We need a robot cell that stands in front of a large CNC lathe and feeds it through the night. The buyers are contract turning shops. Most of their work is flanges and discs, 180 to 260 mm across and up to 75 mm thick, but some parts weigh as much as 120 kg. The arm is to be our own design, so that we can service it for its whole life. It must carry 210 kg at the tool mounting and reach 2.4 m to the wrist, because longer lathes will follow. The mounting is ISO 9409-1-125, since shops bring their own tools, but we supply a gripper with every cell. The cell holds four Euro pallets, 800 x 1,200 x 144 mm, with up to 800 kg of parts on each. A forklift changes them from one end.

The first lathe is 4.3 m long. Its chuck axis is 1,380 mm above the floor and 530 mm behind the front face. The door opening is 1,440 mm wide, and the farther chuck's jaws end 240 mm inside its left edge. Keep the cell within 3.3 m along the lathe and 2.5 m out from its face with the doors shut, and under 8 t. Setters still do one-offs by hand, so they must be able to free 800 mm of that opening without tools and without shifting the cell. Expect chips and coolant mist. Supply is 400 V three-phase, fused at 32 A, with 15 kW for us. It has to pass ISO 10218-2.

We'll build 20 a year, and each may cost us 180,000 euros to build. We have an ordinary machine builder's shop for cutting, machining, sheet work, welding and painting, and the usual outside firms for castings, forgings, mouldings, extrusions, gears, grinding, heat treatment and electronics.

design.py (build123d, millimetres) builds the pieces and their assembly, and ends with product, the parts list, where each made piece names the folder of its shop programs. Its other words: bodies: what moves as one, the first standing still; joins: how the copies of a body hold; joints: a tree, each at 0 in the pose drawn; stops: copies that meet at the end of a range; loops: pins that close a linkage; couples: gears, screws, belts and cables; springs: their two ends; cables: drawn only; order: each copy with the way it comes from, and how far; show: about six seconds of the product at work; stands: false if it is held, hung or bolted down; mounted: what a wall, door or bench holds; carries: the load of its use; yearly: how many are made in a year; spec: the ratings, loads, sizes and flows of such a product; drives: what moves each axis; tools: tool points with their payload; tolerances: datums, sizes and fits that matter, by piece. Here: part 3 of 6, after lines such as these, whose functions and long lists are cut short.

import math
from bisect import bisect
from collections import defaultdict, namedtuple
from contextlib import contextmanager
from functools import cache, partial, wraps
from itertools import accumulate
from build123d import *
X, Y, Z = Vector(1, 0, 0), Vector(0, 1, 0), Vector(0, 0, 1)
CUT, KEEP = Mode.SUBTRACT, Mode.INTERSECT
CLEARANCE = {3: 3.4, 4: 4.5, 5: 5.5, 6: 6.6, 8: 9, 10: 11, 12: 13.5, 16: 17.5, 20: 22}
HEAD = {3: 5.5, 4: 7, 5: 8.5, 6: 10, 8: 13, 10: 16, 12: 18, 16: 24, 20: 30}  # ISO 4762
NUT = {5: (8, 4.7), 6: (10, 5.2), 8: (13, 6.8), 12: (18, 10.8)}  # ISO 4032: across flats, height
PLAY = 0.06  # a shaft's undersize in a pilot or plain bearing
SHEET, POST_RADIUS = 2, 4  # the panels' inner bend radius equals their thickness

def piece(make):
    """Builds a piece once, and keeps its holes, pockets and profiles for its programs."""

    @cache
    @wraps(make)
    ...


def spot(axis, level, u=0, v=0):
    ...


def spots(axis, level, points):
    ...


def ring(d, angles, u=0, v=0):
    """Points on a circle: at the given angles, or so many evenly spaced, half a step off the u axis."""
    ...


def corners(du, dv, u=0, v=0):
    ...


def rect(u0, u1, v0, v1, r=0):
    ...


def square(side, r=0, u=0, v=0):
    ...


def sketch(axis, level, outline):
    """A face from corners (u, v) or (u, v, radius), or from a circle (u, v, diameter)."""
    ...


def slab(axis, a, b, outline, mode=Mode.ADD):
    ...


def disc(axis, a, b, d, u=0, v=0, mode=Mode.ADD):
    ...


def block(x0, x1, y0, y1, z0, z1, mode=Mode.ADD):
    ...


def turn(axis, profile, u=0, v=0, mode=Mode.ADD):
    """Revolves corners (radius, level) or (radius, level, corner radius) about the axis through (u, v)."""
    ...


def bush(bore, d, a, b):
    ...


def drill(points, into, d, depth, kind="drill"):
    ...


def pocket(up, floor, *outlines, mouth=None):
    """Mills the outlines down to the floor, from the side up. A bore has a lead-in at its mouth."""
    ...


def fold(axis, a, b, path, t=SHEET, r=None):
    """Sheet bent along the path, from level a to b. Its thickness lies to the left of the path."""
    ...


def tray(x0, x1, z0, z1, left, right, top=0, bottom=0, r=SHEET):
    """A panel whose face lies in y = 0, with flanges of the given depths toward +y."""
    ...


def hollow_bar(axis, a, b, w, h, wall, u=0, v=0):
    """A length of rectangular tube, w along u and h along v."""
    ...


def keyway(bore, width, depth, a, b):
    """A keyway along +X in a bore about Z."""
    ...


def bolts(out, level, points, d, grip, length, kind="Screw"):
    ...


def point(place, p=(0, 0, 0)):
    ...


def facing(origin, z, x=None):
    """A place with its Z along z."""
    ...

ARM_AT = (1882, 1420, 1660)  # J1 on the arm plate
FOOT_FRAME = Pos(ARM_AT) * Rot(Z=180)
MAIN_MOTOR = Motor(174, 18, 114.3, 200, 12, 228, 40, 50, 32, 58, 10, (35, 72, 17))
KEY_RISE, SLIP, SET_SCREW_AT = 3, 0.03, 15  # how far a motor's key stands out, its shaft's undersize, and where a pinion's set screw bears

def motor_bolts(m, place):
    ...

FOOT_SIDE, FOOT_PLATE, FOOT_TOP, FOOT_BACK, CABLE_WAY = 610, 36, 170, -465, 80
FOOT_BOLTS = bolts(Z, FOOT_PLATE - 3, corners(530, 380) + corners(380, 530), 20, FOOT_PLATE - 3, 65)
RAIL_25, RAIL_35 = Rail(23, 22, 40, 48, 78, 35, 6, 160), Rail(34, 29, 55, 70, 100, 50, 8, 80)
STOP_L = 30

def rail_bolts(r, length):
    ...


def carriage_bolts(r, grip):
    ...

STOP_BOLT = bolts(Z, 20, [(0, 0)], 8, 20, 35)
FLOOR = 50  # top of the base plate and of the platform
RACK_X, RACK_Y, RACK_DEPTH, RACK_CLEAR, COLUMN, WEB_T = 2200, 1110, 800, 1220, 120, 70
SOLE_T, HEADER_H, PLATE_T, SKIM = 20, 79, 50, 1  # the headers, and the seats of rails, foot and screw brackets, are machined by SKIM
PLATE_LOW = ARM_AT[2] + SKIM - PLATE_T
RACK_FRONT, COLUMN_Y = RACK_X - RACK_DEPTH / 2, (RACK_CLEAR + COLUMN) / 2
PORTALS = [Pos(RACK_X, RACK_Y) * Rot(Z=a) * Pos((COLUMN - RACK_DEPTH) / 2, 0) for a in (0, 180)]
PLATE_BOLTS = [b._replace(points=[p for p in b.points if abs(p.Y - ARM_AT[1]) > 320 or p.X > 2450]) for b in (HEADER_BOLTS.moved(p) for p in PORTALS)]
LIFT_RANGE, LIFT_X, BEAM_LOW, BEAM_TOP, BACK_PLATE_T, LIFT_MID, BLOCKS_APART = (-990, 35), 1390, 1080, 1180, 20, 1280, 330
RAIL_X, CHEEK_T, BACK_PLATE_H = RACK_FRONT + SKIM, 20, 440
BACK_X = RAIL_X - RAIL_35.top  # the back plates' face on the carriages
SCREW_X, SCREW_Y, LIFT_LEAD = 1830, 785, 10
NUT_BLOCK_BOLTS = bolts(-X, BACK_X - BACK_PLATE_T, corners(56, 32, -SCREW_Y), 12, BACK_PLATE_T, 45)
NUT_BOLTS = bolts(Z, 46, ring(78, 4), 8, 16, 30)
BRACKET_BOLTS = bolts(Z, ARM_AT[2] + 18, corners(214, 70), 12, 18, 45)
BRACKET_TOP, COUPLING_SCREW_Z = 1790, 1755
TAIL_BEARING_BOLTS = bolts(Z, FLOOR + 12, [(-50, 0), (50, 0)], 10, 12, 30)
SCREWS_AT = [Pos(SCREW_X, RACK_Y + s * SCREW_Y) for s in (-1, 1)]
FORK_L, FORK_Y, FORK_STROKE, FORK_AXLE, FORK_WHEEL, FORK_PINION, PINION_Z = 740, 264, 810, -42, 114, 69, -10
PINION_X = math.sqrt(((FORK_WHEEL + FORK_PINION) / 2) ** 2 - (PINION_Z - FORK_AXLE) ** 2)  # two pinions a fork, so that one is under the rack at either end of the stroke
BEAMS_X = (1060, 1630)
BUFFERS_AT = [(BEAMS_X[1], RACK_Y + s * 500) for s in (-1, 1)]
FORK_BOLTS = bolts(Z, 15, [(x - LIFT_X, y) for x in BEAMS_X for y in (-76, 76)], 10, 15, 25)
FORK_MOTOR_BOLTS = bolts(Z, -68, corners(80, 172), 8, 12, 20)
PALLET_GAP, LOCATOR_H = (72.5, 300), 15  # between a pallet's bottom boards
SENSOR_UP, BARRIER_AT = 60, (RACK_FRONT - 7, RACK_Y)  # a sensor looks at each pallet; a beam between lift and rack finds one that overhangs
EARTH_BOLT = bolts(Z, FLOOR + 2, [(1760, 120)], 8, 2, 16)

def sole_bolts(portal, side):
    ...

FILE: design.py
@piece
def make_arm_plate():
    near, far, ear = RACK_Y - COLUMN_Y - COLUMN / 2, RACK_Y + COLUMN_Y + COLUMN / 2, 150
    with BuildPart() as plate:
        slab(Z, PLATE_LOW, PLATE_LOW + PLATE_T, [(1575, near, 10), (SCREW_X - 130, near, 20), (SCREW_X - 130, near - ear, 10), (SCREW_X + 130, near - ear, 10), (SCREW_X + 130, near, 20), (2600, near, 10),
                                                 (2600, far, 10), (SCREW_X + 130, far, 20), (SCREW_X + 130, far + ear, 10), (SCREW_X - 130, far + ear, 10), (SCREW_X - 130, far, 20), (1575, far, 10)])
        for row in PLATE_BOLTS:
            row.clear()
        pocket(Z, ARM_AT[2], rect(1550, ARM_AT[0] - FOOT_BACK + 10, ARM_AT[1] - FOOT_SIDE / 2 - 5, ARM_AT[1] + FOOT_SIDE / 2 + 5, 11))
        for place, side in zip(SCREWS_AT, (-1, 1)):
            y = place.position.Y
            disc(Z, 0, PLATE_LOW + PLATE_T, 100, SCREW_X, y, CUT)
            pocket(Z, ARM_AT[2], rect(SCREW_X - 160, SCREW_X + 160, *sorted((y - 60 * side, y + 120 * side)), 11))
            BRACKET_BOLTS.moved(place).tap()
        FOOT_BOLTS.moved(FOOT_FRAME).tap(PLATE_T - SKIM)
        drill([Vector(*BARRIER_AT, PLATE_LOW)], Z, 12, 15, "tap")
    return plate.part


@piece
def make_back_plate():
    half = BACK_PLATE_H / 2
    with BuildPart() as plate:
        slab(X, BACK_X - BACK_PLATE_T, BACK_X, [(-620, -half, 4), (-620, half, 4), (-720, half, 8), (-740, 70, 20), (-SCREW_Y - 48, 45, 8), (-SCREW_Y - 48, -45, 8), (-740, -70, 20), (-720, -half, 8)])
        NUT_BLOCK_BOLTS.clear()
        for z in (-BLOCKS_APART / 2, BLOCKS_APART / 2):
            carriage_bolts(RAIL_35, BACK_PLATE_T).moved(facing((RAIL_X, -COLUMN_Y, z), -X, Z)).clear()
    return plate.part


@piece
def make_lift_cheek():
    """In line with a rail; its horn backs the upper carriage."""
    root, horn = BACK_X - BACK_PLATE_T, LIFT_MID + BACK_PLATE_H / 2 - 8
    with BuildPart() as cheek:
        slab(Y, -CHEEK_T / 2, CHEEK_T / 2, [(1015, BEAM_LOW - 8, 6), (1300, BEAM_LOW - 8), (1340, BEAM_LOW - 18), (root, BEAM_LOW - 18), (root, horn), (root - 40, horn, 10), (root - 100, 1230, 60),
                                            (1500, BEAM_TOP + 8, 200), (1015, BEAM_TOP + 8, 6)])
    return cheek.part


@piece
def make_lift_beam():
    with BuildPart() as beam:
        hollow_bar(Y, CHEEK_T / 2 - COLUMN_Y, COLUMN_Y - CHEEK_T / 2, 80, BEAM_TOP - BEAM_LOW, 6, 0, (BEAM_LOW - BEAM_TOP) / 2)
        drill([Vector(0, s * FORK_Y + y, 0) for s in (-1, 1) for y in (-76, 76)], -Z, 10, 6, "tap")
    return beam.part


@piece
def make_fork_shelf():
    with BuildPart() as shelf:
        block(BEAMS_X[0] + 40 - LIFT_X, BEAMS_X[1] - 40 - LIFT_X, -105, 105, -90, -80)
        FORK_MOTOR_BOLTS.tap(10)
    return shelf.part


@piece
def make_nut_block():
    with BuildPart() as holder:
        block(BACK_X - SCREW_X, 48, -47, 47, -30, 30)
        pocket(Z, -31, (0, 0, 63), mouth=30)
        NUT_BOLTS.tap()
        NUT_BLOCK_BOLTS.seen_from(Pos(SCREW_X, -SCREW_Y)).tap()
    return holder.part


@piece
def make_lift_nut():
    with BuildPart() as nut:
        turn(Z, [(20 + PLAY, -50), (31.5 - PLAY / 2, -50), (31.5 - PLAY / 2, 30), (46.5, 30), (46.5, 46), (20 + PLAY, 46)])
        NUT_BOLTS.clear()
    return nut.part


@piece
def make_lift_screw():
    with BuildPart() as screw:
        turn(Z, [(0, FLOOR + 8), (12.5, FLOOR + 8), (12.5, 110), (20, 110), (20, 1665), (15, 1665), (15, 1697), (22, 1697), (22, 1704), (12.5, 1704), (12.5, 1729), (0, 1729)])
    return screw.part


@piece
def make_screw_bracket():
    """Holds the screw's pair of angular contact bearings and the motor."""
    with BuildPart() as bracket:
        slab(Z, ARM_AT[2], ARM_AT[2] + 18, rect(-122, 122, -55, 55, 10))
        disc(Z, ARM_AT[2], BRACKET_TOP, 110)
        slab(Z, BRACKET_TOP - 22, BRACKET_TOP, square(MAIN_MOTOR.flange, 18))
        turn(Z, [(0, 1600), (24, 1600), (24, 1665 + PLAY), (15 + PLAY, 1665 + PLAY), (15 + PLAY, 1697 - PLAY), (42, 1697 - PLAY), (42, BRACKET_TOP - 6), (MAIN_MOTOR.pilot / 2, BRACKET_TOP - 6),
                 (MAIN_MOTOR.pilot / 2, BRACKET_TOP), (0, BRACKET_TOP)], mode=CUT)
        BRACKET_BOLTS.clear()
        drill([Vector(-55, 0, COUPLING_SCREW_Z)], X, 12, 20)  # the way to the coupling's set screw
        motor_bolts(MAIN_MOTOR, facing(Z * BRACKET_TOP, -Z)).tap(22)
    return bracket.part


@piece
def make_coupling():
    with BuildPart() as coupling:
        turn(Z, [(12.5, 1705), (32, 1705), (32, 1772), (MAIN_MOTOR.shaft / 2, 1772), (MAIN_MOTOR.shaft / 2, 1730), (12.5, 1730)])
        keyway(MAIN_MOTOR.shaft, MAIN_MOTOR.key, KEY_RISE, 1730, 1772)
        drill([Vector(-32, 0, COUPLING_SCREW_Z)], X, 6, 17, "tap")
    return coupling.part


@piece
def make_tail_bearing():
    with BuildPart() as unit:
        slab(Z, FLOOR, FLOOR + 12, rect(-64, 64, -32, 32, 24))
        disc(Z, FLOOR, FLOOR + 34, 64)
        disc(Z, FLOOR, FLOOR + 34, 25 + PLAY, mode=CUT)
        TAIL_BEARING_BOLTS.clear()
    return unit.part


@piece
def make_buffer():
    with BuildPart() as buffer:
        turn(Z, [(0, 0), (25, 0), (25, BEAM_LOW + LIFT_RANGE[0] - FLOOR, 5), (0, BEAM_LOW + LIFT_RANGE[0] - FLOOR)])
        drill([Vector()], -Z, 10, 20, "stud")
    return buffer.part


def mirrored(half):
    return half + [(-u, v) for u, v in half[::-1]]


def fork_section(stage):
    g = 0.1
    return mirrored([[(85, 0), (85, 15), (20, 15), (20, 35), (30, 35), (30, 50)],
                     [(30 + g, 50 + g), (30 + g, 35 - g), (20 + g, 35 - g), (20 + g, 25), (45, 25), (45, 55), (55, 55), (55, 72)],
                     [(55 + g, 72 + g), (55 + g, 55 - g), (45 + g, 55 - g), (45 + g, 42), (68, 42), (68, 90)]][stage])


@piece
def make_fork_stage(stage):
    with BuildPart() as fork:
        slab(X, -FORK_L / 2, FORK_L / 2, fork_section(stage))
        if stage == 0:
            block(-130, 130, -60, 60, -105, 0)
            disc(Y, 21, 45, FORK_WHEEL + 3, 0, FORK_AXLE, CUT)
            for x in (-PINION_X, PINION_X):
                turn(Y, bush(25, FORK_PINION + 3, 21, 45), x, PINION_Z, CUT)
            disc(Y, -90, 90, 30 + PLAY, 0, FORK_AXLE, CUT)
            FORK_BOLTS.clear()
        if stage == 2:
            block(-FORK_L / 2 + 20, FORK_L / 2 - 20, -50, 50, 74, 84, CUT)  # the chains' room
            for s in (-1, 1):
                slab(Y, -40, 40, [(s * (PALLET_GAP[0] + 3), 90), (s * (PALLET_GAP[0] + 11), 97), (s * (PALLET_GAP[1] - 11), 97), (s * (PALLET_GAP[1] - 3), 90)])  # cleats between the pallet's boards
    return fork.part


@piece
def make_fork_shaft():
    with BuildPart() as shaft:
        disc(Y, -FORK_Y - 58, FORK_Y + 58, 30, 0, FORK_AXLE)
        for y in (-FORK_Y, FORK_Y):
            disc(Y, y + 21 + PLAY, y + 45 - PLAY, FORK_WHEEL - 0.2, 0, FORK_AXLE)
    return shaft.part


@piece
def make_fork_motor():
    with BuildPart() as motor:
        slab(Z, -80, -68, rect(-55, 55, -100, 100, 8))
        slab(Y, -68, 68, rect(-55, 55, -80, 45, 12))
        slab(X, -235, -55, square(96, 12, 0, -20))
        disc(Y, -70, 70, 30 + PLAY, 0, FORK_AXLE, CUT)
        FORK_MOTOR_BOLTS.clear()
    return motor.part


@piece
def make_pallet():
    """EN 13698-1."""
    with BuildPart() as pallet:
        for x, w in ((-350, 100), (0, 145), (350, 100)):
            block(x - w / 2, x + w / 2, -600, 600, 0, 22)
            for y in (-527.5, 0, 527.5):
                block(x - w / 2, x + w / 2, y - 72.5, y + 72.5, 22, 100)
        for y in (-527.5, 0, 527.5):
            block(-400, 400, y - 72.5, y + 72.5, 100, 122)
        for x, w in ((-327.5, 145), (-164, 100), (0, 145), (164, 100), (327.5, 145)):
            block(x - w / 2, x + w / 2, -600, 600, 122, 144)
    return pallet.part


# ---------------------------------------------------------------- walls and guard (each wall: X along it, Y into it)

WALL_TOP, GUARD_LOW, HEADER_SEAM, FLANGE, LIP = 2460, 60, 1910, 40, 24
FRONT_X, FRONT_W, FRONT_Y, POST_W, REAR_X, FAR_Y, FAR_W, SIDE_W, GUARD_TRAVEL = 1040, 1590, -100, 330, 2650, 2060, 1038, 1900, 930
FRONT, REAR = Pos(FRONT_X, FRONT_Y), Pos(REAR_X, 0) * Rot(Z=90)
FAR, SIDE = Pos(REAR_X - 52, FAR_Y) * Rot(Z=180), Pos(0, SIDE_W) * Rot(Z=-90)
UPRIGHT_W, UPRIGHT_D, TUBE_WALL, UPRIGHT_LOW, UPRIGHT_TOP = 80, 40, 3, FLOOR + SOLE_T, WALL_TOP - 7
INSET, BEHIND = SHEET + UPRIGHT_W / 2, SHEET + UPRIGHT_D
FACE_Z, FLANGE_Z, RAIL_Z, SWITCH_Z = (125, 1125, 2125), (300, 560, 1000, 1700, 2020, 2350), (430, 2200), 1790
INNER_Z, CLOSE_Z = (515, 1715, 2125), tuple(range(125, 2126, 500))  # screws beside the console, and at the guard's far edge
FRONT_UPRIGHTS = (INSET, POST_W - INSET, FRONT_W - POST_W + INSET, FRONT_W - INSET)
REAR_POST_W = 310  # narrower than the others, to stand clear of the pallets' way in
REAR_POSTS = (0, FAR_Y - REAR_POST_W)
FAR_UPRIGHTS = (160, FAR_W - INSET)
FAR_POST_W, CORNER_SIDE, CORNER_FRONT, PANEL_END, GUARD_END = 400, 392, 94, 1140, 1460
SIDE_UPRIGHTS = (INSET, FAR_POST_W - INSET, SIDE_W - CORNER_SIDE + INSET)
TAIL_UPRIGHTS = (PANEL_END + UPRIGHT_W / 2, GUARD_END - UPRIGHT_W / 2)
GUARD_SEAMS = (GUARD_LOW, 700, HEADER_SEAM, WALL_TOP)
FRONT_WINDOW, DOOR_WINDOW = (275, 865, 865, 1745), (735, 1200, 950, 1670)
TAPE_T = 2  # the panes lie on elastic tape
DOOR_X, DOOR_TOP, DOOR_GAP, DOOR_OPEN = (557, 1352), 1848, 3, 110
HINGE_X, HINGE_Y, HINGES_Z = DOOR_X[1] - DOOR_GAP / 2, -7, [190 + 505 * k for k in range(4)]
RECESS, SCREEN = (425, 690, 1067, 1617), (848, 1150, 1364, 1620)  # along the fixed front
TONGUE_Y, TONGUE_T, LOCK_AT, BOLT_D, BOLT_STROKE = (-34, -10), 5, (530, -22, 968), 8, 11  # a lock's bolt goes up through the tongue; a spring shoots it and a solenoid draws it

ESCAPE_AT, ESCAPE_D = (520, 950), 22  # a button behind each door's lock draws its bolt from inside the cell
SWITCH_BOLT_AT = Vector(FRONT_X + INSET, LOCK_AT[1], SWITCH_Z + 110)
# The loading door closes the rear opening. Its hinges, lock and handle are those of the side door, turned round.
LOADING_TOP, LOADING_HINGES_Z, SUPPLY_AT = 1600, (250, 830, 1410), (POST_W / 2, 160)
LOADING_HINGES = [Pos(POST_W + DOOR_X[1], 0, z) * Rot(Y=180) for z in LOADING_HINGES_Z]
LOADING_LOCK = Pos(600, 0, LOADING_TOP + DOOR_X[0]) * Rot(Y=90)
MAIN_SWITCH_AT, KEY_SWITCH_AT = (766, 1205), (866, 1205)
SHOE_BOLTS = bolts(Z, UPRIGHT_LOW, corners(50, 48, POST_W / 2, 48), 12, SOLE_T, 45)
BUFFER_L, OVERRUN = 20, 10  # a buffer on each of the guard's end stops, and the room for the guard to run into it
GUARD_RAIL_X = (TAIL_UPRIGHTS[0] - RAIL_25.block_l / 2 - BUFFER_L, TAIL_UPRIGHTS[1] + GUARD_TRAVEL + RAIL_25.block_l / 2 + BUFFER_L)
GUARD_RAIL_L, BAR_T = GUARD_RAIL_X[1] - GUARD_RAIL_X[0], 20
SILL_Z, LINTEL_Z, ROLLER_D = GUARD_LOW + 20, 2300, 60
ROLLERS_AT = [(140, BEHIND + 40), (135, 1826)]  # they face each other; the far one passes outside the lift


def face_bolts(*xs, heights=FACE_Z):
    return bolts(-Y, 0, [(x, z) for x in xs for z in heights], 6, SHEET, 12, "Button screw")


def post_bolts(width, left=FACE_Z, right=FACE_Z):
    return face_bolts(INSET, heights=left), face_bolts(width - INSET, heights=right)


def flange_bolts(x, out, z0, z1, sheets=2):
    """Through the flanges that lie against an upright's side at x."""
    return bolts(out, x + out.X * sheets * SHEET, [(LIP, z) for z in FLANGE_Z if z0 < z < z1], 6, sheets * SHEET, 12, "Button screw")


def flange_holes(x, z0=0, z1=WALL_TOP):
    drill([Vector(x - 2 * SHEET, LIP, z) for z in FLANGE_Z if z0 < z < z1], X, CLEARANCE[6], 4 * SHEET)


def back_bolts(x, z, grip, length):
    return bolts(Y, BEHIND + grip, [(x, z - 25), (x, z + 25)], 6, grip, length, "Button screw")


def rear_bolts(points, d=5):
    """From behind a panel into what sits on its face."""
    return bolts(Y, SHEET, points, d, SHEET, 10)


def hinge_bolts(side, z):
    return bolts(-Y, -3, [(HINGE_X + 17 * side, z - 15), (HINGE_X + 17 * side, z + 15)], 5, 3 + SHEET, 12, "Button screw")


LOCK_BOLTS, DOOR_HANDLE_BOLTS = rear_bolts([(520, 860), (520, 995)]), rear_bolts([(600, 945), (600, 1000)])
TONGUE_BOLTS = bolts(-Y, SHEET - 6, [(0, SWITCH_BOLT_AT.Z + v) for v in (-25, 25)], 6, 6, 12, "Button screw")
STATION_BOLTS = rear_bolts([(485, 1195), (485, 1335)])
PULL_BOLTS, CATCH_BOLTS = rear_bolts([(1695, 1055), (1695, 1205)], 8), rear_bolts([(1670, 1570), (1725, 1570)])
RECESS_DEPTH = 80
PENDANT_AT, PENDANT_LEAD = (560, 1395), (460, 1150)
PENDANT_BOLTS = bolts(Y, RECESS_DEPTH + SHEET, [(PENDANT_AT[0], PENDANT_AT[1] + v) for v in (-40, 100)], 5, SHEET, 10)
SCREEN_STUDS = corners(SCREEN[1] - SCREEN[0] - 20, SCREEN[3] - SCREEN[2] - 20, sum(SCREEN[:2]) / 2, sum(SCREEN[2:]) / 2)


@piece
def make_upright(tail, hinged=False):
    with BuildPart() as upright:
        hollow_bar(Z, UPRIGHT_LOW, UPRIGHT_TOP, UPRIGHT_W, UPRIGHT_D, TUBE_WALL, 0, SHEET + UPRIGHT_D / 2)
        for out in (-X, X):
            flange_bolts(out.X * UPRIGHT_W / 2, out, 0, WALL_TOP).tap(TUBE_WALL)
        if tail:
            TONGUE_BOLTS.tap(TUBE_WALL)
            for z in RAIL_Z:
                seats = carriage_bolts(RAIL_25, 0).moved(facing((0, SHEET - RAIL_25.top, z), Y)).points
                drill(seats, Y, CLEARANCE[6], TUBE_WALL)
                drill([p + Y * UPRIGHT_D for p in seats], -Y, HEAD[6] + 2, TUBE_WALL)  # the heads bear on the near wall
        else:
            face_bolts(0, heights=sorted({*INNER_Z, *CLOSE_Z})).tap(TUBE_WALL)  # one drilling serves every post
            for z in (*RAIL_Z, SWITCH_Z):
                back_bolts(0, z, 0, 10).tap(TUBE_WALL)
        for place in LOADING_HINGES if hinged else ():
            hinge_bolts(1, 0).moved(Pos(INSET - POST_W, 0) * place).tap(TUBE_WALL)
    return upright.part


@piece
def make_shoe(short):
    """One sole under a post's two uprights. It is short at one end beside the loading door."""
    a, b, middle = SHEET + short, POST_W - SHEET, POST_W / 2
    with BuildPart() as shoe:
        slab(Z, FLOOR, UPRIGHT_LOW, [(a, SHEET, 5), (b, SHEET, 5), (b, 48, 5), (middle + 50, 48, 6), (middle + 42, 90, 8), (middle - 42, 90, 8), (middle - 50, 48, 6), (a, 48, 5)])
        SHOE_BOLTS.clear()
    return shoe.part


CORNER_BOLTS = [face_bolts(CORNER_FRONT / 2), face_bolts(SIDE_W - 70).moved(SIDE)]


@piece
def make_corner_upright():
    with BuildPart() as upright:
        hollow_bar(Z, UPRIGHT_LOW, UPRIGHT_TOP, 90, 90, 4, CORNER_FRONT / 2, CORNER_FRONT / 2)
        for row in (*CORNER_BOLTS, flange_bolts(CORNER_FRONT - SHEET, X, 0, WALL_TOP)):
            row.tap(4)
    return upright.part


@piece
def make_tube_plug():
    with BuildPart() as plug:
        slab(Z, 0, 5, square(89, 6))
        slab(Z, -18, 0, square(82, 2))
        slab(Z, -18, 0, square(76, 2), CUT)
    return plug.part


@piece
def make_guard_tube(length, roller):
    with BuildPart() as tube:
        hollow_bar(X, 0, length, 40, 40, TUBE_WALL)
        if roller:
            drill([Vector(roller, 20, 0)], -Y, 12.5, 40)
    return tube.part


@piece
def make_roller_stud():
    with BuildPart() as stud:
        turn(Z, [(0, -40), (6, -40), (6, 0), (14, 0), (14, 4), (10, 4), (10, 28), (14, 28), (14, 32), (0, 32)])
        drill([Z * -40], -Z, 12, 15, "stud")
    return stud.part


@piece
def make_rail_bar():
    """In the fixed front's frame, at the height of a rail."""
    with BuildPart() as bar:
        block(6, FRONT_W - 6, BEHIND, BEHIND + BAR_T, -35, 35)
        for x in FRONT_UPRIGHTS:
            back_bolts(x, 0, BAR_T, 30).clear()
        rail_bolts(RAIL_25, GUARD_RAIL_L).moved(guard_rail(0)).seen_from(FRONT).tap(BAR_T)
        for place in guard_stops(0):
            STOP_BOLT.moved(place).seen_from(FRONT).tap(BAR_T)
    return bar.part


@piece
def make_guard_buffer():
    """It straddles the rail."""
    side, top = RAIL_25.width / 2 + 1, RAIL_25.height + 1
    with BuildPart() as buffer:
        slab(X, -BUFFER_L / 2, BUFFER_L / 2, [(-20, 6), (-side, 6), (-side, top), (side, top), (side, 6), (20, 6), (20, 34, 3), (-20, 34, 3)])
    return buffer.part


def guard_rail(z):
    return facing((sum(GUARD_RAIL_X) / 2, SHEET - RAIL_25.top, z), Y)


def guard_stops(z):
    return [guard_rail(z) * Pos(s * (GUARD_RAIL_L + STOP_L) / 2, 0) for s in (-1, 1)]


POST_BOLTS = {"left": post_bolts(POST_W, right=INNER_Z), "right": post_bolts(POST_W, left=INNER_Z), "guard": post_bolts(FAR_POST_W, left=CLOSE_Z), "rear": post_bolts(REAR_POST_W), "hinge": post_bolts(POST_W)}
RETURN, BRUSH_AT = 92, 78  # how far the fixed front's ends turn back toward the guard, and the brush strip's screws
BRUSH_BOLTS = bolts(-X, 0, [(BRUSH_AT, z) for z in FACE_Z], 6, SHEET, 10, "Button screw")


@piece
def make_post(kind, width, left, right, low):
    with BuildPart() as post:
        tray(0, width, low, WALL_TOP, left, right, BEHIND, r=POST_RADIUS)
        for row in POST_BOLTS[kind]:
            row.clear()
        for x, depth in ((0, left), (width, right)):
            if depth == FLANGE:
                flange_holes(x)
        if kind == "left":
            BRUSH_BOLTS.clear()
        if kind == "hinge":
            drill([spot(Y, 0, *SUPPLY_AT)], Y, 32.3, SHEET)
            for place in LOADING_HINGES:
                hinge_bolts(1, 0).moved(place).clear()
    return post.part


@piece
def make_brush_strip():
    """Closes the gap through which the guard slides."""
    with BuildPart() as strip:
        block(SHEET, SHEET + 6, BRUSH_AT - 12, BRUSH_AT + 12, GUARD_LOW + 15, UPRIGHT_TOP)
        block(SHEET + 1.5, SHEET + 4.5, BRUSH_AT + 12, -FRONT_Y - 1, GUARD_LOW + 15, UPRIGHT_TOP)
        BRUSH_BOLTS.tap(6)
    return strip.part


def infill(x0, x1, z0, z1):
    """A panel between two posts, with a lip at each seam."""
    tray(x0, x1, z0 + 1 * (z0 > GUARD_LOW), z1 - 1 * (z1 < WALL_TOP), FLANGE, FLANGE, FLANGE if z1 == WALL_TOP else LIP, LIP * (z0 > GUARD_LOW))
    flange_holes(x0, z0, z1)
    flange_holes(x1, z0, z1)


@piece
def make_panel(x0, x1, z0, z1):
    with BuildPart() as panel:
        infill(x0, x1, z0, z1)
    return panel.part


@piece
def make_rear_panel():
    with BuildPart() as panel:
        infill(POST_W, REAR_POSTS[1], LOADING_TOP, WALL_TOP)
        LOCK_BOLTS.moved(LOADING_LOCK).clear()
        drill([point(LOADING_LOCK, (520, 0, 900))], Y, 12, SHEET)
        drill([point(LOADING_LOCK, spot(Y, 0, *ESCAPE_AT))], Y, ESCAPE_D + 2, SHEET)
    return panel.part


@piece
def make_loading_door():
    with BuildPart() as door:
        tray(POST_W + DOOR_GAP, REAR_POSTS[1] - DOOR_GAP, GUARD_LOW + 2, LOADING_TOP - DOOR_GAP, BEHIND, BEHIND, BEHIND, BEHIND)
        for row in (DOOR_HANDLE_BOLTS.moved(LOADING_LOCK), *(hinge_bolts(-1, 0).moved(place) for place in LOADING_HINGES)):
            row.clear()
    return door.part


@piece
def make_window_panel():
    with BuildPart() as panel:
        infill(CORNER_FRONT, PANEL_END, *GUARD_SEAMS[1:3])
        slab(Y, -1, SHEET, rect(*FRONT_WINDOW, 12), CUT)
    return panel.part


@piece
def make_pane(x0, x1, z0, z1):
    with BuildPart() as pane:
        slab(Y, SHEET, SHEET + 8, rect(x0 - 25, x1 + 25, z0 - 25, z1 + 25, 12))
    return pane.part


@piece
def make_console_panel():
    x0, x1, z0, z1 = SCREEN
    with BuildPart() as panel:
        infill(POST_W, FRONT_W - POST_W, FLOOR, HEADER_SEAM)
        slab(Y, -1, SHEET, rect(*RECESS, 10), CUT)
        slab(Y, -1, SHEET, rect(x0 + 18, x1 - 18, z0 + 18, z1 - 18, 3), CUT)
        drill(spots(Y, 0, SCREEN_STUDS), Y, CLEARANCE[5], SHEET)
        drill(spots(Y, 0, [MAIN_SWITCH_AT, KEY_SWITCH_AT]), Y, 22.3, SHEET)  # IEC 60947-5-1
    return panel.part


@piece
def make_recess():
    x0, x1, z0, z1 = (v + s * 5 for v, s in zip(RECESS, (-1, 1, -1, 1)))
    back = RECESS_DEPTH + SHEET
    with BuildPart() as recess:
        fold(Z, z0 + 5, z1 - 5, [(x1, SHEET), (x1, back), (x0, back), (x0, SHEET)])
        fold(X, x0 + 5, x1 - 5, [(SHEET, z0), (back, z0), (back, z1), (SHEET, z1)])
        PENDANT_BOLTS.clear()
        drill([spot(Y, back, *PENDANT_LEAD)], -Y, 16, SHEET)
    return recess.part


@piece
def make_far_panel():
    with BuildPart() as panel:
        tray(0, FAR_W, GUARD_LOW, WALL_TOP, FLANGE, FLANGE, BEHIND, r=POST_RADIUS)
        face_bolts(*FAR_UPRIGHTS).clear()
    return panel.part


@piece
def make_corner_post():
    with BuildPart() as post:
        fold(Z, GUARD_LOW, WALL_TOP - 7, [(FLANGE, CORNER_SIDE), (0, CORNER_SIDE), (0, 0), (CORNER_FRONT, 0), (CORNER_FRONT, FLANGE)], r=POST_RADIUS)
        fold(Y, CORNER_FRONT + 2, CORNER_SIDE - 7, [(BEHIND, WALL_TOP), (0, WALL_TOP), (0, WALL_TOP - 20)], r=POST_RADIUS)
        for row in (*CORNER_BOLTS, *(b.moved(SIDE) for b in (face_bolts(SIDE_UPRIGHTS[2]), PULL_BOLTS, CATCH_BOLTS))):
            row.clear()
        flange_holes(CORNER_FRONT + SHEET)
        drill([Vector(LIP, CORNER_SIDE, z) for z in FLANGE_Z], -Y, CLEARANCE[6], SHEET)
    return post.part


@piece
def make_glazing_tape(x0, x1, z0, z1):
    with BuildPart() as tape:
        slab(Y, SHEET, SHEET + TAPE_T, rect(x0 - 23, x1 + 23, z0 - 23, z1 + 23, 10))
        slab(Y, SHEET, SHEET + TAPE_T, rect(x0 - 3, x1 + 3, z0 - 3, z1 + 3, 15), CUT)
    return tape.part


@piece
def make_door_surround():
    a, b = DOOR_X
    with BuildPart() as surround:
        infill(FAR_POST_W, SIDE_W - CORNER_SIDE, GUARD_LOW, HEADER_SEAM)
        block(a - 5, b + 5, -1, 10, 0, DOOR_TOP, CUT)
        fold(Z, GUARD_LOW, DOOR_TOP - 3, [(a - 20, 0), (a, 0), (a, LIP)])
        fold(Z, GUARD_LOW, DOOR_TOP - 3, [(b, LIP), (b, 0), (b + 20, 0)])
        for row in (LOCK_BOLTS, STATION_BOLTS, *(hinge_bolts(1, z) for z in HINGES_Z)):
            row.clear()
        drill(spots(Y, 0, [(485, 1265), (520, 900)]), Y, 12, SHEET)
        drill([spot(Y, 0, *ESCAPE_AT)], Y, ESCAPE_D + 2, SHEET)
    return surround.part


@piece
def make_door():
    with BuildPart() as door:
        tray(DOOR_X[0] + DOOR_GAP, DOOR_X[1] - DOOR_GAP, GUARD_LOW + 2, DOOR_TOP - DOOR_GAP, BEHIND, BEHIND, BEHIND, BEHIND)
        slab(Y, -1, SHEET, rect(*DOOR_WINDOW, 12), CUT)
        for row in (DOOR_HANDLE_BOLTS, *(hinge_bolts(-1, z) for z in HINGES_Z)):
            row.clear()
    return door.part


LATHE_FRONT = [(2275, 220), (2090, 515), (2090, 2100), (2350, 2330)]  # the host's outline, y and z
CLOSING_X, CLOSING_TOP = -60, 2305


@piece
def make_closing_post():
    with BuildPart() as post:
        fold(Z, GUARD_LOW, CLOSING_TOP, [(CLOSING_X, 2400), (CLOSING_X, SIDE_W), (FLANGE, SIDE_W)], r=POST_RADIUS)
        slab(X, -100, 100, [(SIDE_W - 10, 0), (2215, 0), (2215, 297), (2080, 512), (2080, 2104), (2310, CLOSING_TOP + 2), (SIDE_W - 10, CLOSING_TOP + 2)], KEEP)
        flange_bolts(SHEET, -X, 0, CLOSING_TOP).moved(SIDE).clear()
    return post.part


# ---------------------------------------------------------------- what is bought for the walls


@piece
def make_hinge_leaf(side):
    with BuildPart() as leaf:
        slab(Y, -6, 0, rect(*sorted((HINGE_X + 7 * side, HINGE_X + 25 * side)), -25, 25, 2))
        for a, b in [(-12, 12)] if side < 0 else [(-25, -12 - PLAY), (12 + PLAY, 25)]:
            disc(Z, a, b, 12, HINGE_X, HINGE_Y)
            block(*sorted((HINGE_X, HINGE_X + 8 * side)), -6, -1, a, b)
        if side > 0:
            lug = [point(Rot(Z=DOOR_OPEN), (u, -HINGE_Y)) for u in (-8, -14)] + [Vector(16, 1), Vector(16, 7), Vector(7, 7), Vector(3, -4)]  # a stop for the door's face
            slab(Z, 25, 30, [(HINGE_X + p.X, HINGE_Y + p.Y) for p in lug])
        disc(Z, -25, 25, 6 + PLAY * (side < 0), HINGE_X, HINGE_Y, CUT if side < 0 else Mode.ADD)
        hinge_bolts(side, 0).clear()
        drill([p - Y * 3 for p in hinge_bolts(side, 0).points], Y, 10, 3)
    return leaf.part


def bolt_way(x, y, z, overrun=0):
    """In a lock: the slot for the tongue, whose underside is at z, and the bolt's bore."""
    block(x - 13 - overrun, x + 40, TONGUE_Y[0] - 10, TONGUE_Y[1], z - 1, z + TONGUE_T + 1, CUT)
    disc(Z, z - 28 - BOLT_STROKE, z + 9, BOLT_D + PLAY, x, y, CUT)


def tongue(x, y, z, root):
    slab(Z, z, z + TONGUE_T, rect(x - 12, root, *TONGUE_Y, 3))
    disc(Z, z, z + TONGUE_T, BOLT_D + 1, x, y, CUT)


@piece
def make_lock_bolt():
    with BuildPart() as bolt:
        turn(Z, [(0, -28), (BOLT_D / 2, -28), (BOLT_D / 2, 8), (BOLT_D / 2 - 1, 9), (0, 9)])
    return bolt.part


@piece
def make_guard_lock():
    with BuildPart() as lock:
        slab(Y, -40, 0, rect(498, 542, 830, 1020, 5))
        disc(Z, 775, 830, 14, 520, -22)
        bolt_way(*LOCK_AT)
        LOCK_BOLTS.tap()
    return lock.part


@piece
def make_escape_button():
    with BuildPart() as button:
        turn(Y, [(0, 0), (ESCAPE_D / 2, 0), (ESCAPE_D / 2, 20, 3), (0, 20)], *ESCAPE_AT)
    return button.part


@piece
def make_door_handle():
    with BuildPart() as handle:
        slab(Y, -32, 0, rect(566, 660, 920, 1020, 5))
        slab(X, 575, 597, [(-32, 1015), (-78, 1015, 14), (-78, 900, 6), (-60, 900, 6), (-60, 992, 6), (-32, 992)])
        tongue(*LOCK_AT, 574)
        DOOR_HANDLE_BOLTS.tap()
    return handle.part


@piece
def make_button_station():
    with BuildPart() as station:
        slab(Y, -24, 0, rect(464, 506, 1175, 1355, 5))
        for z in (1272, 1304):
            disc(Y, -34, -24, 22, 485, z)
        STATION_BOLTS.tap()
    return station.part


@piece
def make_stop_button():
    with BuildPart() as button:
        turn(Z, [(0, 0), (13, 0), (13, 14), (16, 16), (17, 36, 5), (0, 38)])
    return button.part


@piece
def make_pull_handle():
    (x, low), (_, high) = [(p.X, p.Z) for p in PULL_BOLTS.points]
    with BuildPart() as handle:
        with BuildLine():
            path = FilletPolyline((x, 0, low), (x, -45, low), (x, -45, high), (x, 0, high), radius=18)
        sweep(sketch(Y, 0, (x, low, 14)), path)
        PULL_BOLTS.tap()
    return handle.part


@piece
def make_door_catch():
    with BuildPart() as catch:
        slab(Y, -12, 0, rect(1652, 1742, 1552, 1588, 3))
        slab(Z, 1560, 1580, [(1678, -12), (1718, -12), (1708, -42, 4), (1688, -42, 4)])
        CATCH_BOLTS.tap()
    return catch.part


@piece
def make_pendant(part):
    """0 its case on the holder, 1 its display, 2 its keypad."""
    x, z = PENDANT_AT
    with BuildPart() as pendant:
        if part == 0:
            slab(Y, -12, 50, [(x - 92, z + 150, 22), (x - 92, z - 20, 30), (x - 72, z - 60, 30), (x - 66, z - 160, 18), (x + 66, z - 160, 18), (x + 72, z - 60, 30), (x + 92, z - 20, 30), (x + 92, z + 150, 22)])
            fillet(pendant.faces().sort_by(Axis.Y)[0].edges(), 6)
            slab(Y, 50, RECESS_DEPTH, rect(x - 50, x + 50, z - 70, z + 130, 10))
            disc(Y, -24, -12, 22, x - 62, z + 122)
            disc(Z, z - 200, z - 160, 20, x - 45, 25)
            PENDANT_BOLTS.tap()
        else:
            slab(Y, -13.5, -12, rect(x - 64, x + 64, z + 5, z + 98, 3) if part == 1 else rect(x - 56, x + 56, z - 148, z - 8, 5))
        if part == 2:
            with Locations(Plane.XZ.offset(13.5)), Locations((x, z - 78)), GridLocations(15, 15, 7, 9):
                Box(10, 10, 2)
    return pendant.part


@piece
def make_touchscreen():
    x0, x1, z0, z1 = SCREEN
    with BuildPart() as screen:
        slab(Y, -7, 0, rect(*SCREEN, 4))
        block(x0 + 19, x1 - 19, 0, 55, z0 + 19, z1 - 19)
        block(x0 + 24, x1 - 24, -7, -6.4, z0 + 26, z1 - 26, CUT)
        drill(spots(Y, 0, SCREEN_STUDS), Y, 5, 10, "stud")
    return screen.part


@piece
def make_panel_switch(main):
    """Z points out of the panel."""
    with BuildPart() as switch:
        slab(Z, 0, 14 if main else 9, square(60, 6) if main else (0, 0, 30))
        disc(Z, 0, 26 if main else 16, 44 if main else 20)
        slab(Z, 10, 42 if main else 34, rect(-6, 6, -22, 22, 3) if main else rect(-1.5, 1.5, -10, 10, 1))
        drill([Vector()], -Z, 22, 14, "stud")
        disc(Z, -50, -14, 20)
    return switch.part


@piece
def make_panel_nut():
    with BuildPart() as nut:
        slab(Z, 0, 6, ring(31, 6))
        drill([Z * 6], -Z, 22, 6, "tap")
    return nut.part


BOX_DEPTH, BOX_GLANDS = 60, (-18, 18)
BOX_LID_BOLTS = bolts(-Z, -BOX_DEPTH - 3, corners(72, 112)[::2], 4, 3, 10)


@piece
def make_switch_box():
    """Behind the panel, under the main switch's nut; Z points out of the panel."""
    with BuildPart() as box:
        slab(Z, -BOX_DEPTH, -SHEET, rect(-43, 43, -63, 63, 6))
        slab(Z, -BOX_DEPTH, -2 * SHEET, rect(-30, 30, -50, 50, 4), CUT)
        disc(Z, -2 * SHEET, -SHEET, 22.3, mode=CUT)
        for x in BOX_GLANDS:
            disc(Y, -82, -55, 30, x, -38)
            disc(Y, -82, -45, 20, x, -38, CUT)
        BOX_LID_BOLTS.tap()
    return box.part


@piece
def make_switch_box_lid():
    with BuildPart() as lid:
        slab(Z, -BOX_DEPTH - 3, -BOX_DEPTH, rect(-43, 43, -63, 63, 6))
        BOX_LID_BOLTS.clear()
    return lid.part


@piece
def make_gland():
    with BuildPart() as gland:
        slab(Z, 0, 7, ring(42, 6))
        turn(Z, [(0, 7), (18, 7), (18, 30, 6), (0, 30)])
        drill([Vector()], -Z, 32, 12, "stud")
        disc(Z, -12, 30, 20, mode=CUT)
    return gland.part


@piece
def make_guard_switch():
    """The sliding guard's lock, behind the fixed front."""
    x, y, z = SWITCH_BOLT_AT
    mount = back_bolts(INSET, SWITCH_Z, 20, 30).moved(FRONT)
    with BuildPart() as switch:
        slab(Y, FRONT_Y + BEHIND, TONGUE_Y[1] + 4, rect(x - 22, x + 22, SWITCH_Z - 45, z + 35, 5))
        bolt_way(x, y, z, OVERRUN)
        mount.clear()
        mount.sink(TONGUE_Y[1] + 4 - mount.points[0].Y)
    return switch.part


@piece
def make_guard_tongue():
    (x, y, z), root = SWITCH_BOLT_AT, TAIL_UPRIGHTS[0]
    with BuildPart() as actuator:
        slab(Y, SHEET - 6, SHEET, rect(root - 20, root + 20, z - 36, z + 36, 4))
        block(root - 20, root + 20, TONGUE_Y[0], SHEET - 6, z - 8, z + 13)
        tongue(x, y, z, root)
        TONGUE_BOLTS.moved(Pos(root, 0)).clear()
    return actuator.part


# ---------------------------------------------------------------- platform

DECK_X, TRACK_W, TRACKS_Y, DECK_END, GRATING_T, RAMP_W = (-20, 1048), 80, (95, 1790), 2150, 30, 170
DECK_Y = (TRACKS_Y[0] + TRACK_W / 2, TRACKS_Y[1] - TRACK_W / 2)
GRATING_W = 536
RAMP = [(RAMP_W, 3.4), (55, FLOOR), (0, FLOOR), (0, 0)]


@piece
def make_track():
    with BuildPart() as track:
        hollow_bar(X, *DECK_X, TRACK_W, FLOOR, 4, 0, FLOOR / 2)
    return track.part


@piece
def make_edge_bearer():
    with BuildPart() as bearer:
        hollow_bar(Y, *DECK_Y, 40, FLOOR, 4, 0, FLOOR / 2)
    return bearer.part


@piece
def make_bearer():
    with BuildPart() as bearer:
        hollow_bar(Y, *DECK_Y, 40, FLOOR - GRATING_T, 3, 0, (FLOOR - GRATING_T) / 2)
    return bearer.part


@piece
def make_deck_cover():
    near = TRACKS_Y[1] + TRACK_W / 2
    with BuildPart() as cover:
        fold(X, DECK_X[0] + 7, DECK_X[1], [(DECK_END, 0), (DECK_END, FLOOR), (near, FLOOR), (near, 0)], 3)
        fold(Y, near + 7, DECK_END - 7, [(DECK_X[0] + 30, FLOOR), (DECK_X[0], FLOOR), (DECK_X[0], 0)], 3)
    return cover.part


@piece
def make_ramp(length):
    with BuildPart() as ramp:
        fold(X, 0, length, RAMP, 3)
    return ramp.part


@piece
def make_ramp_end():
    slope = (FLOOR - RAMP[0][1]) / (RAMP_W - RAMP[1][0])
    knee = RAMP[1][0] - 3 * math.tan(math.atan(slope) / 2)
    with BuildPart() as end:
        slab(X, 0, 3, [(3, 0), (150, 0), (150, FLOOR - 3 - slope * (150 - knee)), (knee, FLOOR - 3, 4), (3, FLOOR - 3, 4)])
    return end.part


@piece
def make_grating():
    meshes = [sketch(Z, 0, rect(-15.5, 15.5, -31.8, 31.8)).outer_wire().moved(place) for place in GridLocations(34, 66.6, 30, 8)]
    with BuildPart() as grating:
        extrude(Face(sketch(Z, 0, rect(-512, 512, -GRATING_W / 2, GRATING_W / 2)).outer_wire(), meshes), amount=GRATING_T, dir=Z)
    return grating.part


# ---------------------------------------------------------------- cabinets (the mounting plate's frame has Z out of it and Y up)

# The switch cabinet stands on the controller. Both face the gangway before the lift.
CONTROLLER, CABINET = (1220, 1680, 98, 418, FLOOR, 800), (1225, 1525, 98, 418, 800, 2050)
CABINET_Y = sum(CABINET[2:4]) / 2
CABINET_BOLTS = bolts(Z, CABINET[4] + 3, corners(160, 250, 1340, CABINET_Y), 8, 3, 20)
CONTROLLER_BOLTS = bolts(Z, FLOOR + 6, corners(500, 180, sum(CONTROLLER[:2]) / 2, CABINET_Y), 8, 6, 25)
PLATE_PLACE = facing((CABINET[1] - 18, CABINET_Y, 1455), -X, -Y)
LID_BOLTS = bolts(-X, CABINET[0] - 2, corners(300, 800, CABINET_Y, 1425), 6, 2, 12, "Button screw")
MOUNT_BOLTS = bolts(Z, 0, corners(240, 1120), 8, 3, 12)
PLATE_EARTH = bolts(Z, 2, [(115, -290)], 6, 2, 10)
DRIVES_AT, DRIVE_W, DRIVE_D = [Pos(64 * k - 96, 395) for k in range(4)], 60, 190
SERVO_BOLTS = bolts(Z, 3, [(0, -135), (0, 135)], 5, 3, 8)
RESISTOR_L, RESISTOR_W, RESISTOR_T = 265, 60, 30
RESISTORS_AT = [facing((CABINET[1], CABINET_Y + s * 70, 1870), X) for s in (1, -1)]  # the lift drives' braking resistors, outside on the cabinet's back
RESISTOR_BOLTS = bolts(Z, 3, [(0, s * (RESISTOR_L / 2 - 8)) for s in (-1, 1)], 5, 3 + SHEET, 12, "Button screw")
DIN_BOLTS, DIN_Y = bolts(Z, 1, [(-124, 0), (124, 0)], 5, 1, 6), (130, -30, -190)
DEVICES = {"Mains terminals": (0, 50, [-88]), "Circuit breaker": (0, 54, [-30]), "Contactor": (0, 45, [28, 80]), "Lift breaker": (1, 45, [-92, -46]), "Branch breaker": (1, 45, [0, 46, 92]),
           "Safety relay": (2, 45, [-90]), "Fuse block": (2, 40, [-44]), "Power supply": (2, 85, [22]), "Earth terminals": (2, 40, [90])}  # rail, width, places on it
BOARD_SIZE, BOARD_T, BOARD_PLACES, STANDOFF_H = (160, 100), 1.6, (Pos(0, -360), Pos(0, -505)), 10  # to the lathe, and from it
BOARD_HOLES = [(x, y) for x in (-75, -15, 45, 75) for y in (-45, 45)]  # one beside each terminal
CHANNELS_AT, INLET_AT, TERMINAL_Y = (-60, -30, 0, 30), 65, 43


@piece
def make_cabinet():
    x0, x1, y0, y1, z0, z1 = CABINET
    with BuildPart() as cabinet:
        block(*CABINET)
        block(x0, x1 - 2, y0 + 2, y1 - 2, z0 + 3, z1 - 2, CUT)
        for p in MOUNT_BOLTS.moved(PLATE_PLACE).points:
            disc(X, p.X + 3, x1 - 2, 18, p.Y, p.Z)
        slab(Z, z1 - 3, z1, rect(x0 + 70, x1 - 60, y0 + 25, y1 - 25, 10), CUT)  # brush strips for the cables
        slab(X, x1 - 3, x1, rect(y0 + 25, y1 - 25, z0 + 10, z0 + 72, 10), CUT)
        for p in LID_BOLTS.points:
            slab(X, x0, x0 + 14, square(20, 0, p.Y, p.Z))
        LID_BOLTS.tap()
        MOUNT_BOLTS.moved(PLATE_PLACE).tap()
        CABINET_BOLTS.clear()
        for place in RESISTORS_AT:
            RESISTOR_BOLTS.moved(place).clear()
    return cabinet.part


@piece
def make_cabinet_lid():
    x0, _, y0, y1, z0, z1 = CABINET
    with BuildPart() as door:
        block(x0 - 2, x0, y0, y1, z0 + 3, z1)
        for z in (z0 + 100 + 16 * k + 950 * top for k in range(6) for top in (0, 1)):
            block(x0 - 2, x0, y0 + 60, y1 - 60, z, z + 6, CUT)
        LID_BOLTS.clear()
    return door.part


@piece
def make_mounting_plate():
    with BuildPart() as plate:
        slab(Z, -3, 0, rect(-135, 135, -575, 575, 6))
        MOUNT_BOLTS.clear()
        PLATE_EARTH.tap(3)
        for y in DIN_Y:
            DIN_BOLTS.moved(Pos(0, y)).tap(3)
        for place in DRIVES_AT:
            SERVO_BOLTS.moved(place).tap(3)
        drill([point(place, p) for place in BOARD_PLACES for p in BOARD_HOLES], -Z, 3, 3, "tap")
    return plate.part


@piece
def make_servo_drive():
    half = DRIVE_W / 2
    with BuildPart() as drive:
        block(-half, half, -145, 145, 0, 3)
        block(-half, half, -122, 122, 0, DRIVE_D)
        for k in range(4):
            block(-25 + 14 * k, -17 + 14 * k, -122, 122, 8, 50, CUT)
        for y in (-70, 0, 70):
            block(0, 24, y - 22, y + 22, DRIVE_D, DRIVE_D + 15)  # plugs: mains, encoder, motor
            block(-24, -10, y - 12, y + 12, DRIVE_D, DRIVE_D + 15)  # 24 V, safe torque off, bus
        block(0, 24, 100, 118, DRIVE_D, DRIVE_D + 15)  # braking resistor
        SERVO_BOLTS.clear()
    return drive.part


@piece
def make_braking_resistor():
    half, end = RESISTOR_W / 2, RESISTOR_L / 2
    with BuildPart() as resistor:
        slab(Z, 0, 3, rect(-half, half, -end, end, 4))
        slab(Y, 18 - end, end - 18, [(-half, 0), (half, 0), (half, RESISTOR_T, 4), (-half, RESISTOR_T, 4)])
        RESISTOR_BOLTS.clear()
    return resistor.part


def din_section(gap=0):
    """EN 60715, 35 x 7.5."""
    return mirrored([(13.5 + gap, 0), (13.5 + gap, 6.5 - gap), (17.5 + gap, 6.5 - gap), (17.5 + gap, 7.5 + gap), (12.5, 7.5 + gap), (12.5, 1)])


@piece
def make_din_rail():
    with BuildPart() as rail:
        slab(X, -132, 132, din_section())
        DIN_BOLTS.clear()
    return rail.part


@piece
def make_device(width):
    with BuildPart() as device:
        slab(X, -width / 2, width / 2, mirrored([(16.5, 4), (45, 4), (45, 55), (23, 55), (23, 40 + width)])[::-1] + [(16.5, 6.5), (17.5, 6.5), (17.5, 7.5), (-17.5, 7.5), (-17.5, 6.5), (-16.5, 6.5)])
    return device.part


@piece
def make_standoff():
    with BuildPart() as standoff:
        slab(Z, 0, STANDOFF_H, ring(6.35, 6))
        drill([Z * STANDOFF_H], -Z, 3, 7, "tap")
        drill([Vector()], -Z, 3, 6, "stud")
    return standoff.part


@piece
def make_interface_board():
    with BuildPart() as board:
        slab(Z, 0, BOARD_T, rect(-BOARD_SIZE[0] / 2, BOARD_SIZE[0] / 2, -BOARD_SIZE[1] / 2, BOARD_SIZE[1] / 2))
        drill(spots(Z, BOARD_T, BOARD_HOLES), -Z, 3.2, BOARD_T)
    return board.part


@piece
def make_controller():
    x0, x1, y0, y1, z0, z1 = CONTROLLER
    with BuildPart() as controller:
        block(*CONTROLLER)
        block(x0 - 35, x1 + 35, y0 + 40, y1 - 40, z0, z0 + 6)
        for k in range(8):
            block(x0, x0 + 4, y0 + 60, y1 - 60, z0 + 200 + 24 * k, z0 + 212 + 24 * k, CUT)
        disc(X, x0 - 14, x0, 60, y0 + 80, z1 - 110)
        CABINET_BOLTS.tap()
        CONTROLLER_BOLTS.clear()
    return controller.part


# Each shoe's place, and the uprights on it.
SHOES = [(wall * Pos(x, 0), uprights) for wall, x, uprights in (
    (FRONT, 0, ("Upright", "Upright")), (FRONT, FRONT_W - POST_W, ("Upright", "Upright")), (REAR, REAR_POSTS[0], ("Upright", "Hinge upright")), (REAR, FAR_Y - POST_W, ("Upright", "Upright")),
    (FAR, FAR_UPRIGHTS[0] - INSET, ("Upright", None)), (FAR, FAR_W - POST_W, (None, "Upright")))]


@piece
def make_base_plate():
    with BuildPart() as plate:
        slab(Z, 0, FLOOR, [(1050, -94, 5), (2624, -94, 5), (2624, -4, 8), (REAR_X - 2, -4, 5), (REAR_X - 2, FAR_Y - 2, 5), (1050, FAR_Y - 2, 5)])
        drill(spots(Z, FLOOR, [(1130, 520), (1130, 1900), (2200, 30), (2200, 1930)]), -Z, 22, FLOOR)  # floor anchors M20
        drill(spots(Z, FLOOR, BUFFERS_AT), -Z, 10, 22, "tap")
        drill(spots(Z, FLOOR, [BARRIER_AT]), -Z, 12, 15, "tap")
        for row in [SHOE_BOLTS.moved(p) for p, _ in SHOES] + [sole_bolts(p, s) for p in PORTALS for s in (-1, 1)] + [TAIL_BEARING_BOLTS.moved(p) for p in SCREWS_AT] + [CONTROLLER_BOLTS, EARTH_BOLT]:
            row.tap()
    return plate.part


# ---------------------------------------------------------------- the lathe that the cell tends: outside and work room only

LATHE_X, LATHE_BACK, ROOM_X, SPINDLE, LATHE_SEAM, LATHE_SILL = (-1400, 2900), 4600, (-40, 1400), (2620, 1380), -1270, 866
CONSOLE_PLACE = Pos(-284, 1680, 1260) * Rot(Z=12) * Rot(X=-24)
LATHE_SECTION = LATHE_FRONT + [(LATHE_BACK, LATHE_FRONT[3][1]), (LATHE_BACK, LATHE_FRONT[0][1])]
WORK_ROOM = [(2140, LATHE_SILL), (2900, LATHE_SILL), (3150, 1500), (3150, 2260), (2480, 2260)]


def lathe_door_section():
    _, knee, brow, top = LATHE_FRONT
    return [(knee[0], 686), brow, top, (top[0] + 40, top[1]), (brow[0] + 30, brow[1] - 10), (knee[0] + 30, 686)]


@piece
def make_lathe_housing():
    with BuildPart() as housing:
        slab(X, LATHE_SEAM, LATHE_X[1], LATHE_SECTION)
        slab(X, *ROOM_X, [(2000, LATHE_SILL), *WORK_ROOM[1:], (2480, 2400), (2000, 2400)], CUT)
        slab(X, LATHE_SEAM, ROOM_X[0], lathe_door_section(), CUT)
        for x in (-1170, -790, -410):
            disc(Y, LATHE_FRONT[1][0] - 4, LATHE_FRONT[1][0], 14, x, 595)
            disc(Y, 2252, LATHE_FRONT[0][0], 14, x, 245)
    return housing.part

@piece
def make_lathe_end():
    x0, seam = LATHE_X[0], 3130
    _, knee, brow, top = LATHE_FRONT
    slope = Vector(0, top[0] - brow[0], top[1] - brow[1])
    with BuildPart() as end:
        slab(X, x0, LATHE_SEAM, LATHE_SECTION)
        block(x0, x0 + 10, seam - 6, seam + 6, 0, top[1], CUT)
        block(x0, x0 + 10, seam, LATHE_BACK, 638, 642, CUT)
        block(x0, x0 + 10, knee[0], seam, knee[1] - 2, knee[1] + 2, CUT)
        block(x0, LATHE_SEAM, knee[0], knee[0] + 10, knee[1] - 2, knee[1] + 2, CUT)
        slab(X, x0 - 8, x0, rect(3220, 3760, 1185, 1540))
        block(x0 - 8, x0 + 120, 3265, 3715, 1230, 1495, CUT)
        slab(X, x0 - 5, x0, rect(2550, 3050, 1020, 1440, 10))
        chute = [(y, z) for y in (3330, 3490, 3650) for z in (1207, 1518)] + [(y, z) for y in (3242, 3738) for z in (1287, 1438)]
        cover = [(2585 + 143 * i, 1047 + 122 * k) for i in range(4) for k in range(4) if {i, k} & {0, 3}]
        heads = [Plane(p, z_dir=-X) for p in (*spots(X, x0 - 8, chute), *spots(X, x0 - 5, cover))]
        for x in (-1366, -1296):
            heads += [Plane((x, knee[0], 590 + 283 * k), z_dir=-Y) for k in range(6)]
            heads += [Plane(Vector(x, *brow) + slope * share, z_dir=X.cross(slope)) for share in (0.15, 0.92)]
        with Locations(*heads):
            Cylinder(7, 10)
    return end.part


@piece
def make_lathe_door():
    """It stands open."""
    with BuildPart() as door:
        slab(X, LATHE_SEAM, ROOM_X[0], lathe_door_section())
    return door.part


@piece
def make_lathe_lining():
    with BuildPart() as lining:
        slab(X, *ROOM_X, WORK_ROOM + [(2140, 2080)])
        slab(X, ROOM_X[0] + 4, ROOM_X[1] - 4, [(2100, LATHE_SILL + 4), (2896, LATHE_SILL + 4), (3146, 1501), (3146, 2256), (2440, 2256), (2440, 2300), (2100, 2300)], CUT)
        for z in (1050, 1250, 1450, 1650):
            block(ROOM_X[1] - 24, ROOM_X[1] - 4, 2140, 2420, z, z + 16)
    return lining.part


@piece
def make_lathe_plinth():
    with BuildPart() as plinth:
        block(-1275, LATHE_X[1], 2300, LATHE_BACK, 75, LATHE_FRONT[0][1])
        block(LATHE_X[0], LATHE_X[1], 3220, LATHE_BACK, 35, LATHE_FRONT[0][1])
        for x, y in [(-1340, 2330), (-1330, 2600), (-1300, 4400), (2700, 2500), (2700, 4400)]:
            turn(Z, [(0, 0), (28, 0), (26, 14), (9, 24), (9, LATHE_FRONT[0][1]), (0, LATHE_FRONT[0][1])], x, y)
        disc(X, -1365, -1295, 130, 2470, 90)
        block(-1375, -1270, 2330, 3220, 130, LATHE_FRONT[0][1])
    return plinth.part


@piece
def make_chuck():
    with BuildPart() as chuck:
        turn(Z, [(0, 0), (175, 0), (175, 60), (125, 70), (125, 190), (0, 190)])
        with Locations((0, 0, 210)), PolarLocations(85, 3):
            Box(70, 36, 50)
    return chuck.part


@piece
def make_tool_turret():
    with BuildPart() as turret:
        slab(X, 900, 1020, ring(400, 12, 2880, 1930))
        block(1020, ROOM_X[1] - 4, 2740, 3146, 1790, 2070)
        for y, z in ring(410, 6, 2880, 1930):
            disc(X, 870, 990, 60, y, z)
    return turret.part


@piece
def make_lathe_console(part):
    """0 its case, 1 its screen, 2 its keyboard, 3 its handle, 4 its stop button."""
    with BuildPart() as console:
        if part == 0:
            slab(X, -120, 120, [(0, -320), (0, 320), (30, 320), (200, 110), (130, -320)])
        elif part < 3:
            block(-96, 96, -2, 0, *((85, 285) if part == 1 else (-195, 78)))
        elif part == 3:
            slab(Y, 20, 40, [(-120, -210), (-165, -210, 22), (-165, 40, 22), (-120, 40), (-120, 22), (-147, 22, 6), (-147, -192, 6), (-120, -192)])
        else:
            disc(Y, -30, 0, 40, -92, -240)
        if part == 2:
            with Locations(Plane.XZ.offset(3)), Locations((0, -60)), GridLocations(23, 30, 8, 8):
                Box(17, 22, 4)
        if part == 0:
            for x, z in [(-55 + 22 * k, z) for k in range(6) for z in (-245, -290)]:
                disc(Y, -8, 0, 16, x, z)
            disc(Y, -30, 0, 46, 92, -262)
    return console.part


@piece
def make_console_arm():
    others = [CONSOLE_PLACE * make_lathe_console(0), make_lathe_housing()]
    with BuildPart() as arm:
        slab(X, -205, -125, [(1690, 1010), (1690, 500), (1800, 300), (2225, 300), (2175, 380), (1845, 380), (1770, 520), (1770, 1010)])
        add(others, mode=CUT)
    return arm.part


# ---------------------------------------------------------------- standard parts


@piece
def make_screw(kind, d, length):
    with BuildPart() as screw:
        shank = [(0, -length), (d / 2 - 0.1 * d, -length), (d / 2, 0.1 * d - length), (d / 2, 0)]
        if kind == "Screw":  # ISO 4762
            turn(Z, shank + [(HEAD[d] / 2, 0), (HEAD[d] / 2, 0.9 * d), (HEAD[d] / 2 - 0.1 * d, d), (0, d)])
            slab(Z, 0.45 * d, d, ring(0.92 * d, 6), CUT)
        else:  # ISO 7380
            r = {5: 4.75, 6: 5.25, 8: 7, 10: 8.75}[d]
            turn(Z, shank + [(r, 0), (r, 0.08 * d), (0.72 * r, 0.4 * d), (0.42 * r, 0.55 * d), (0, 0.55 * d)])
            slab(Z, 0.15 * d, d, ring(0.7 * d, 6), CUT)
    return screw.part


@piece
def make_set_screw():
    with BuildPart() as screw:
        turn(Z, [(0, 0), (3, 0), (3, -7.4), (2.4, -8), (0, -8)])
        slab(Z, -3, 0, ring(3.5, 6), CUT)
    return screw.part


@piece
def make_nut(d):
    flats, height = NUT[d]
    with BuildPart() as nut:
        slab(Z, 0, height, ring(flats / math.cos(math.pi / 6), 6))
        disc(Z, 0, height, d, mode=CUT)
    return nut.part


@piece
def make_lock_nut():
    with BuildPart() as nut:
        slab(Z, 0, 6, ring(44, 6))
        drill([Z * 6], -Z, 32, 6, "tap")
    return nut.part


@piece
def make_dowel():
    with BuildPart() as dowel:
        turn(Z, [(0, 0), (4, 0), (5, 1), (5, 23), (4, 24), (0, 24)])
    return dowel.part
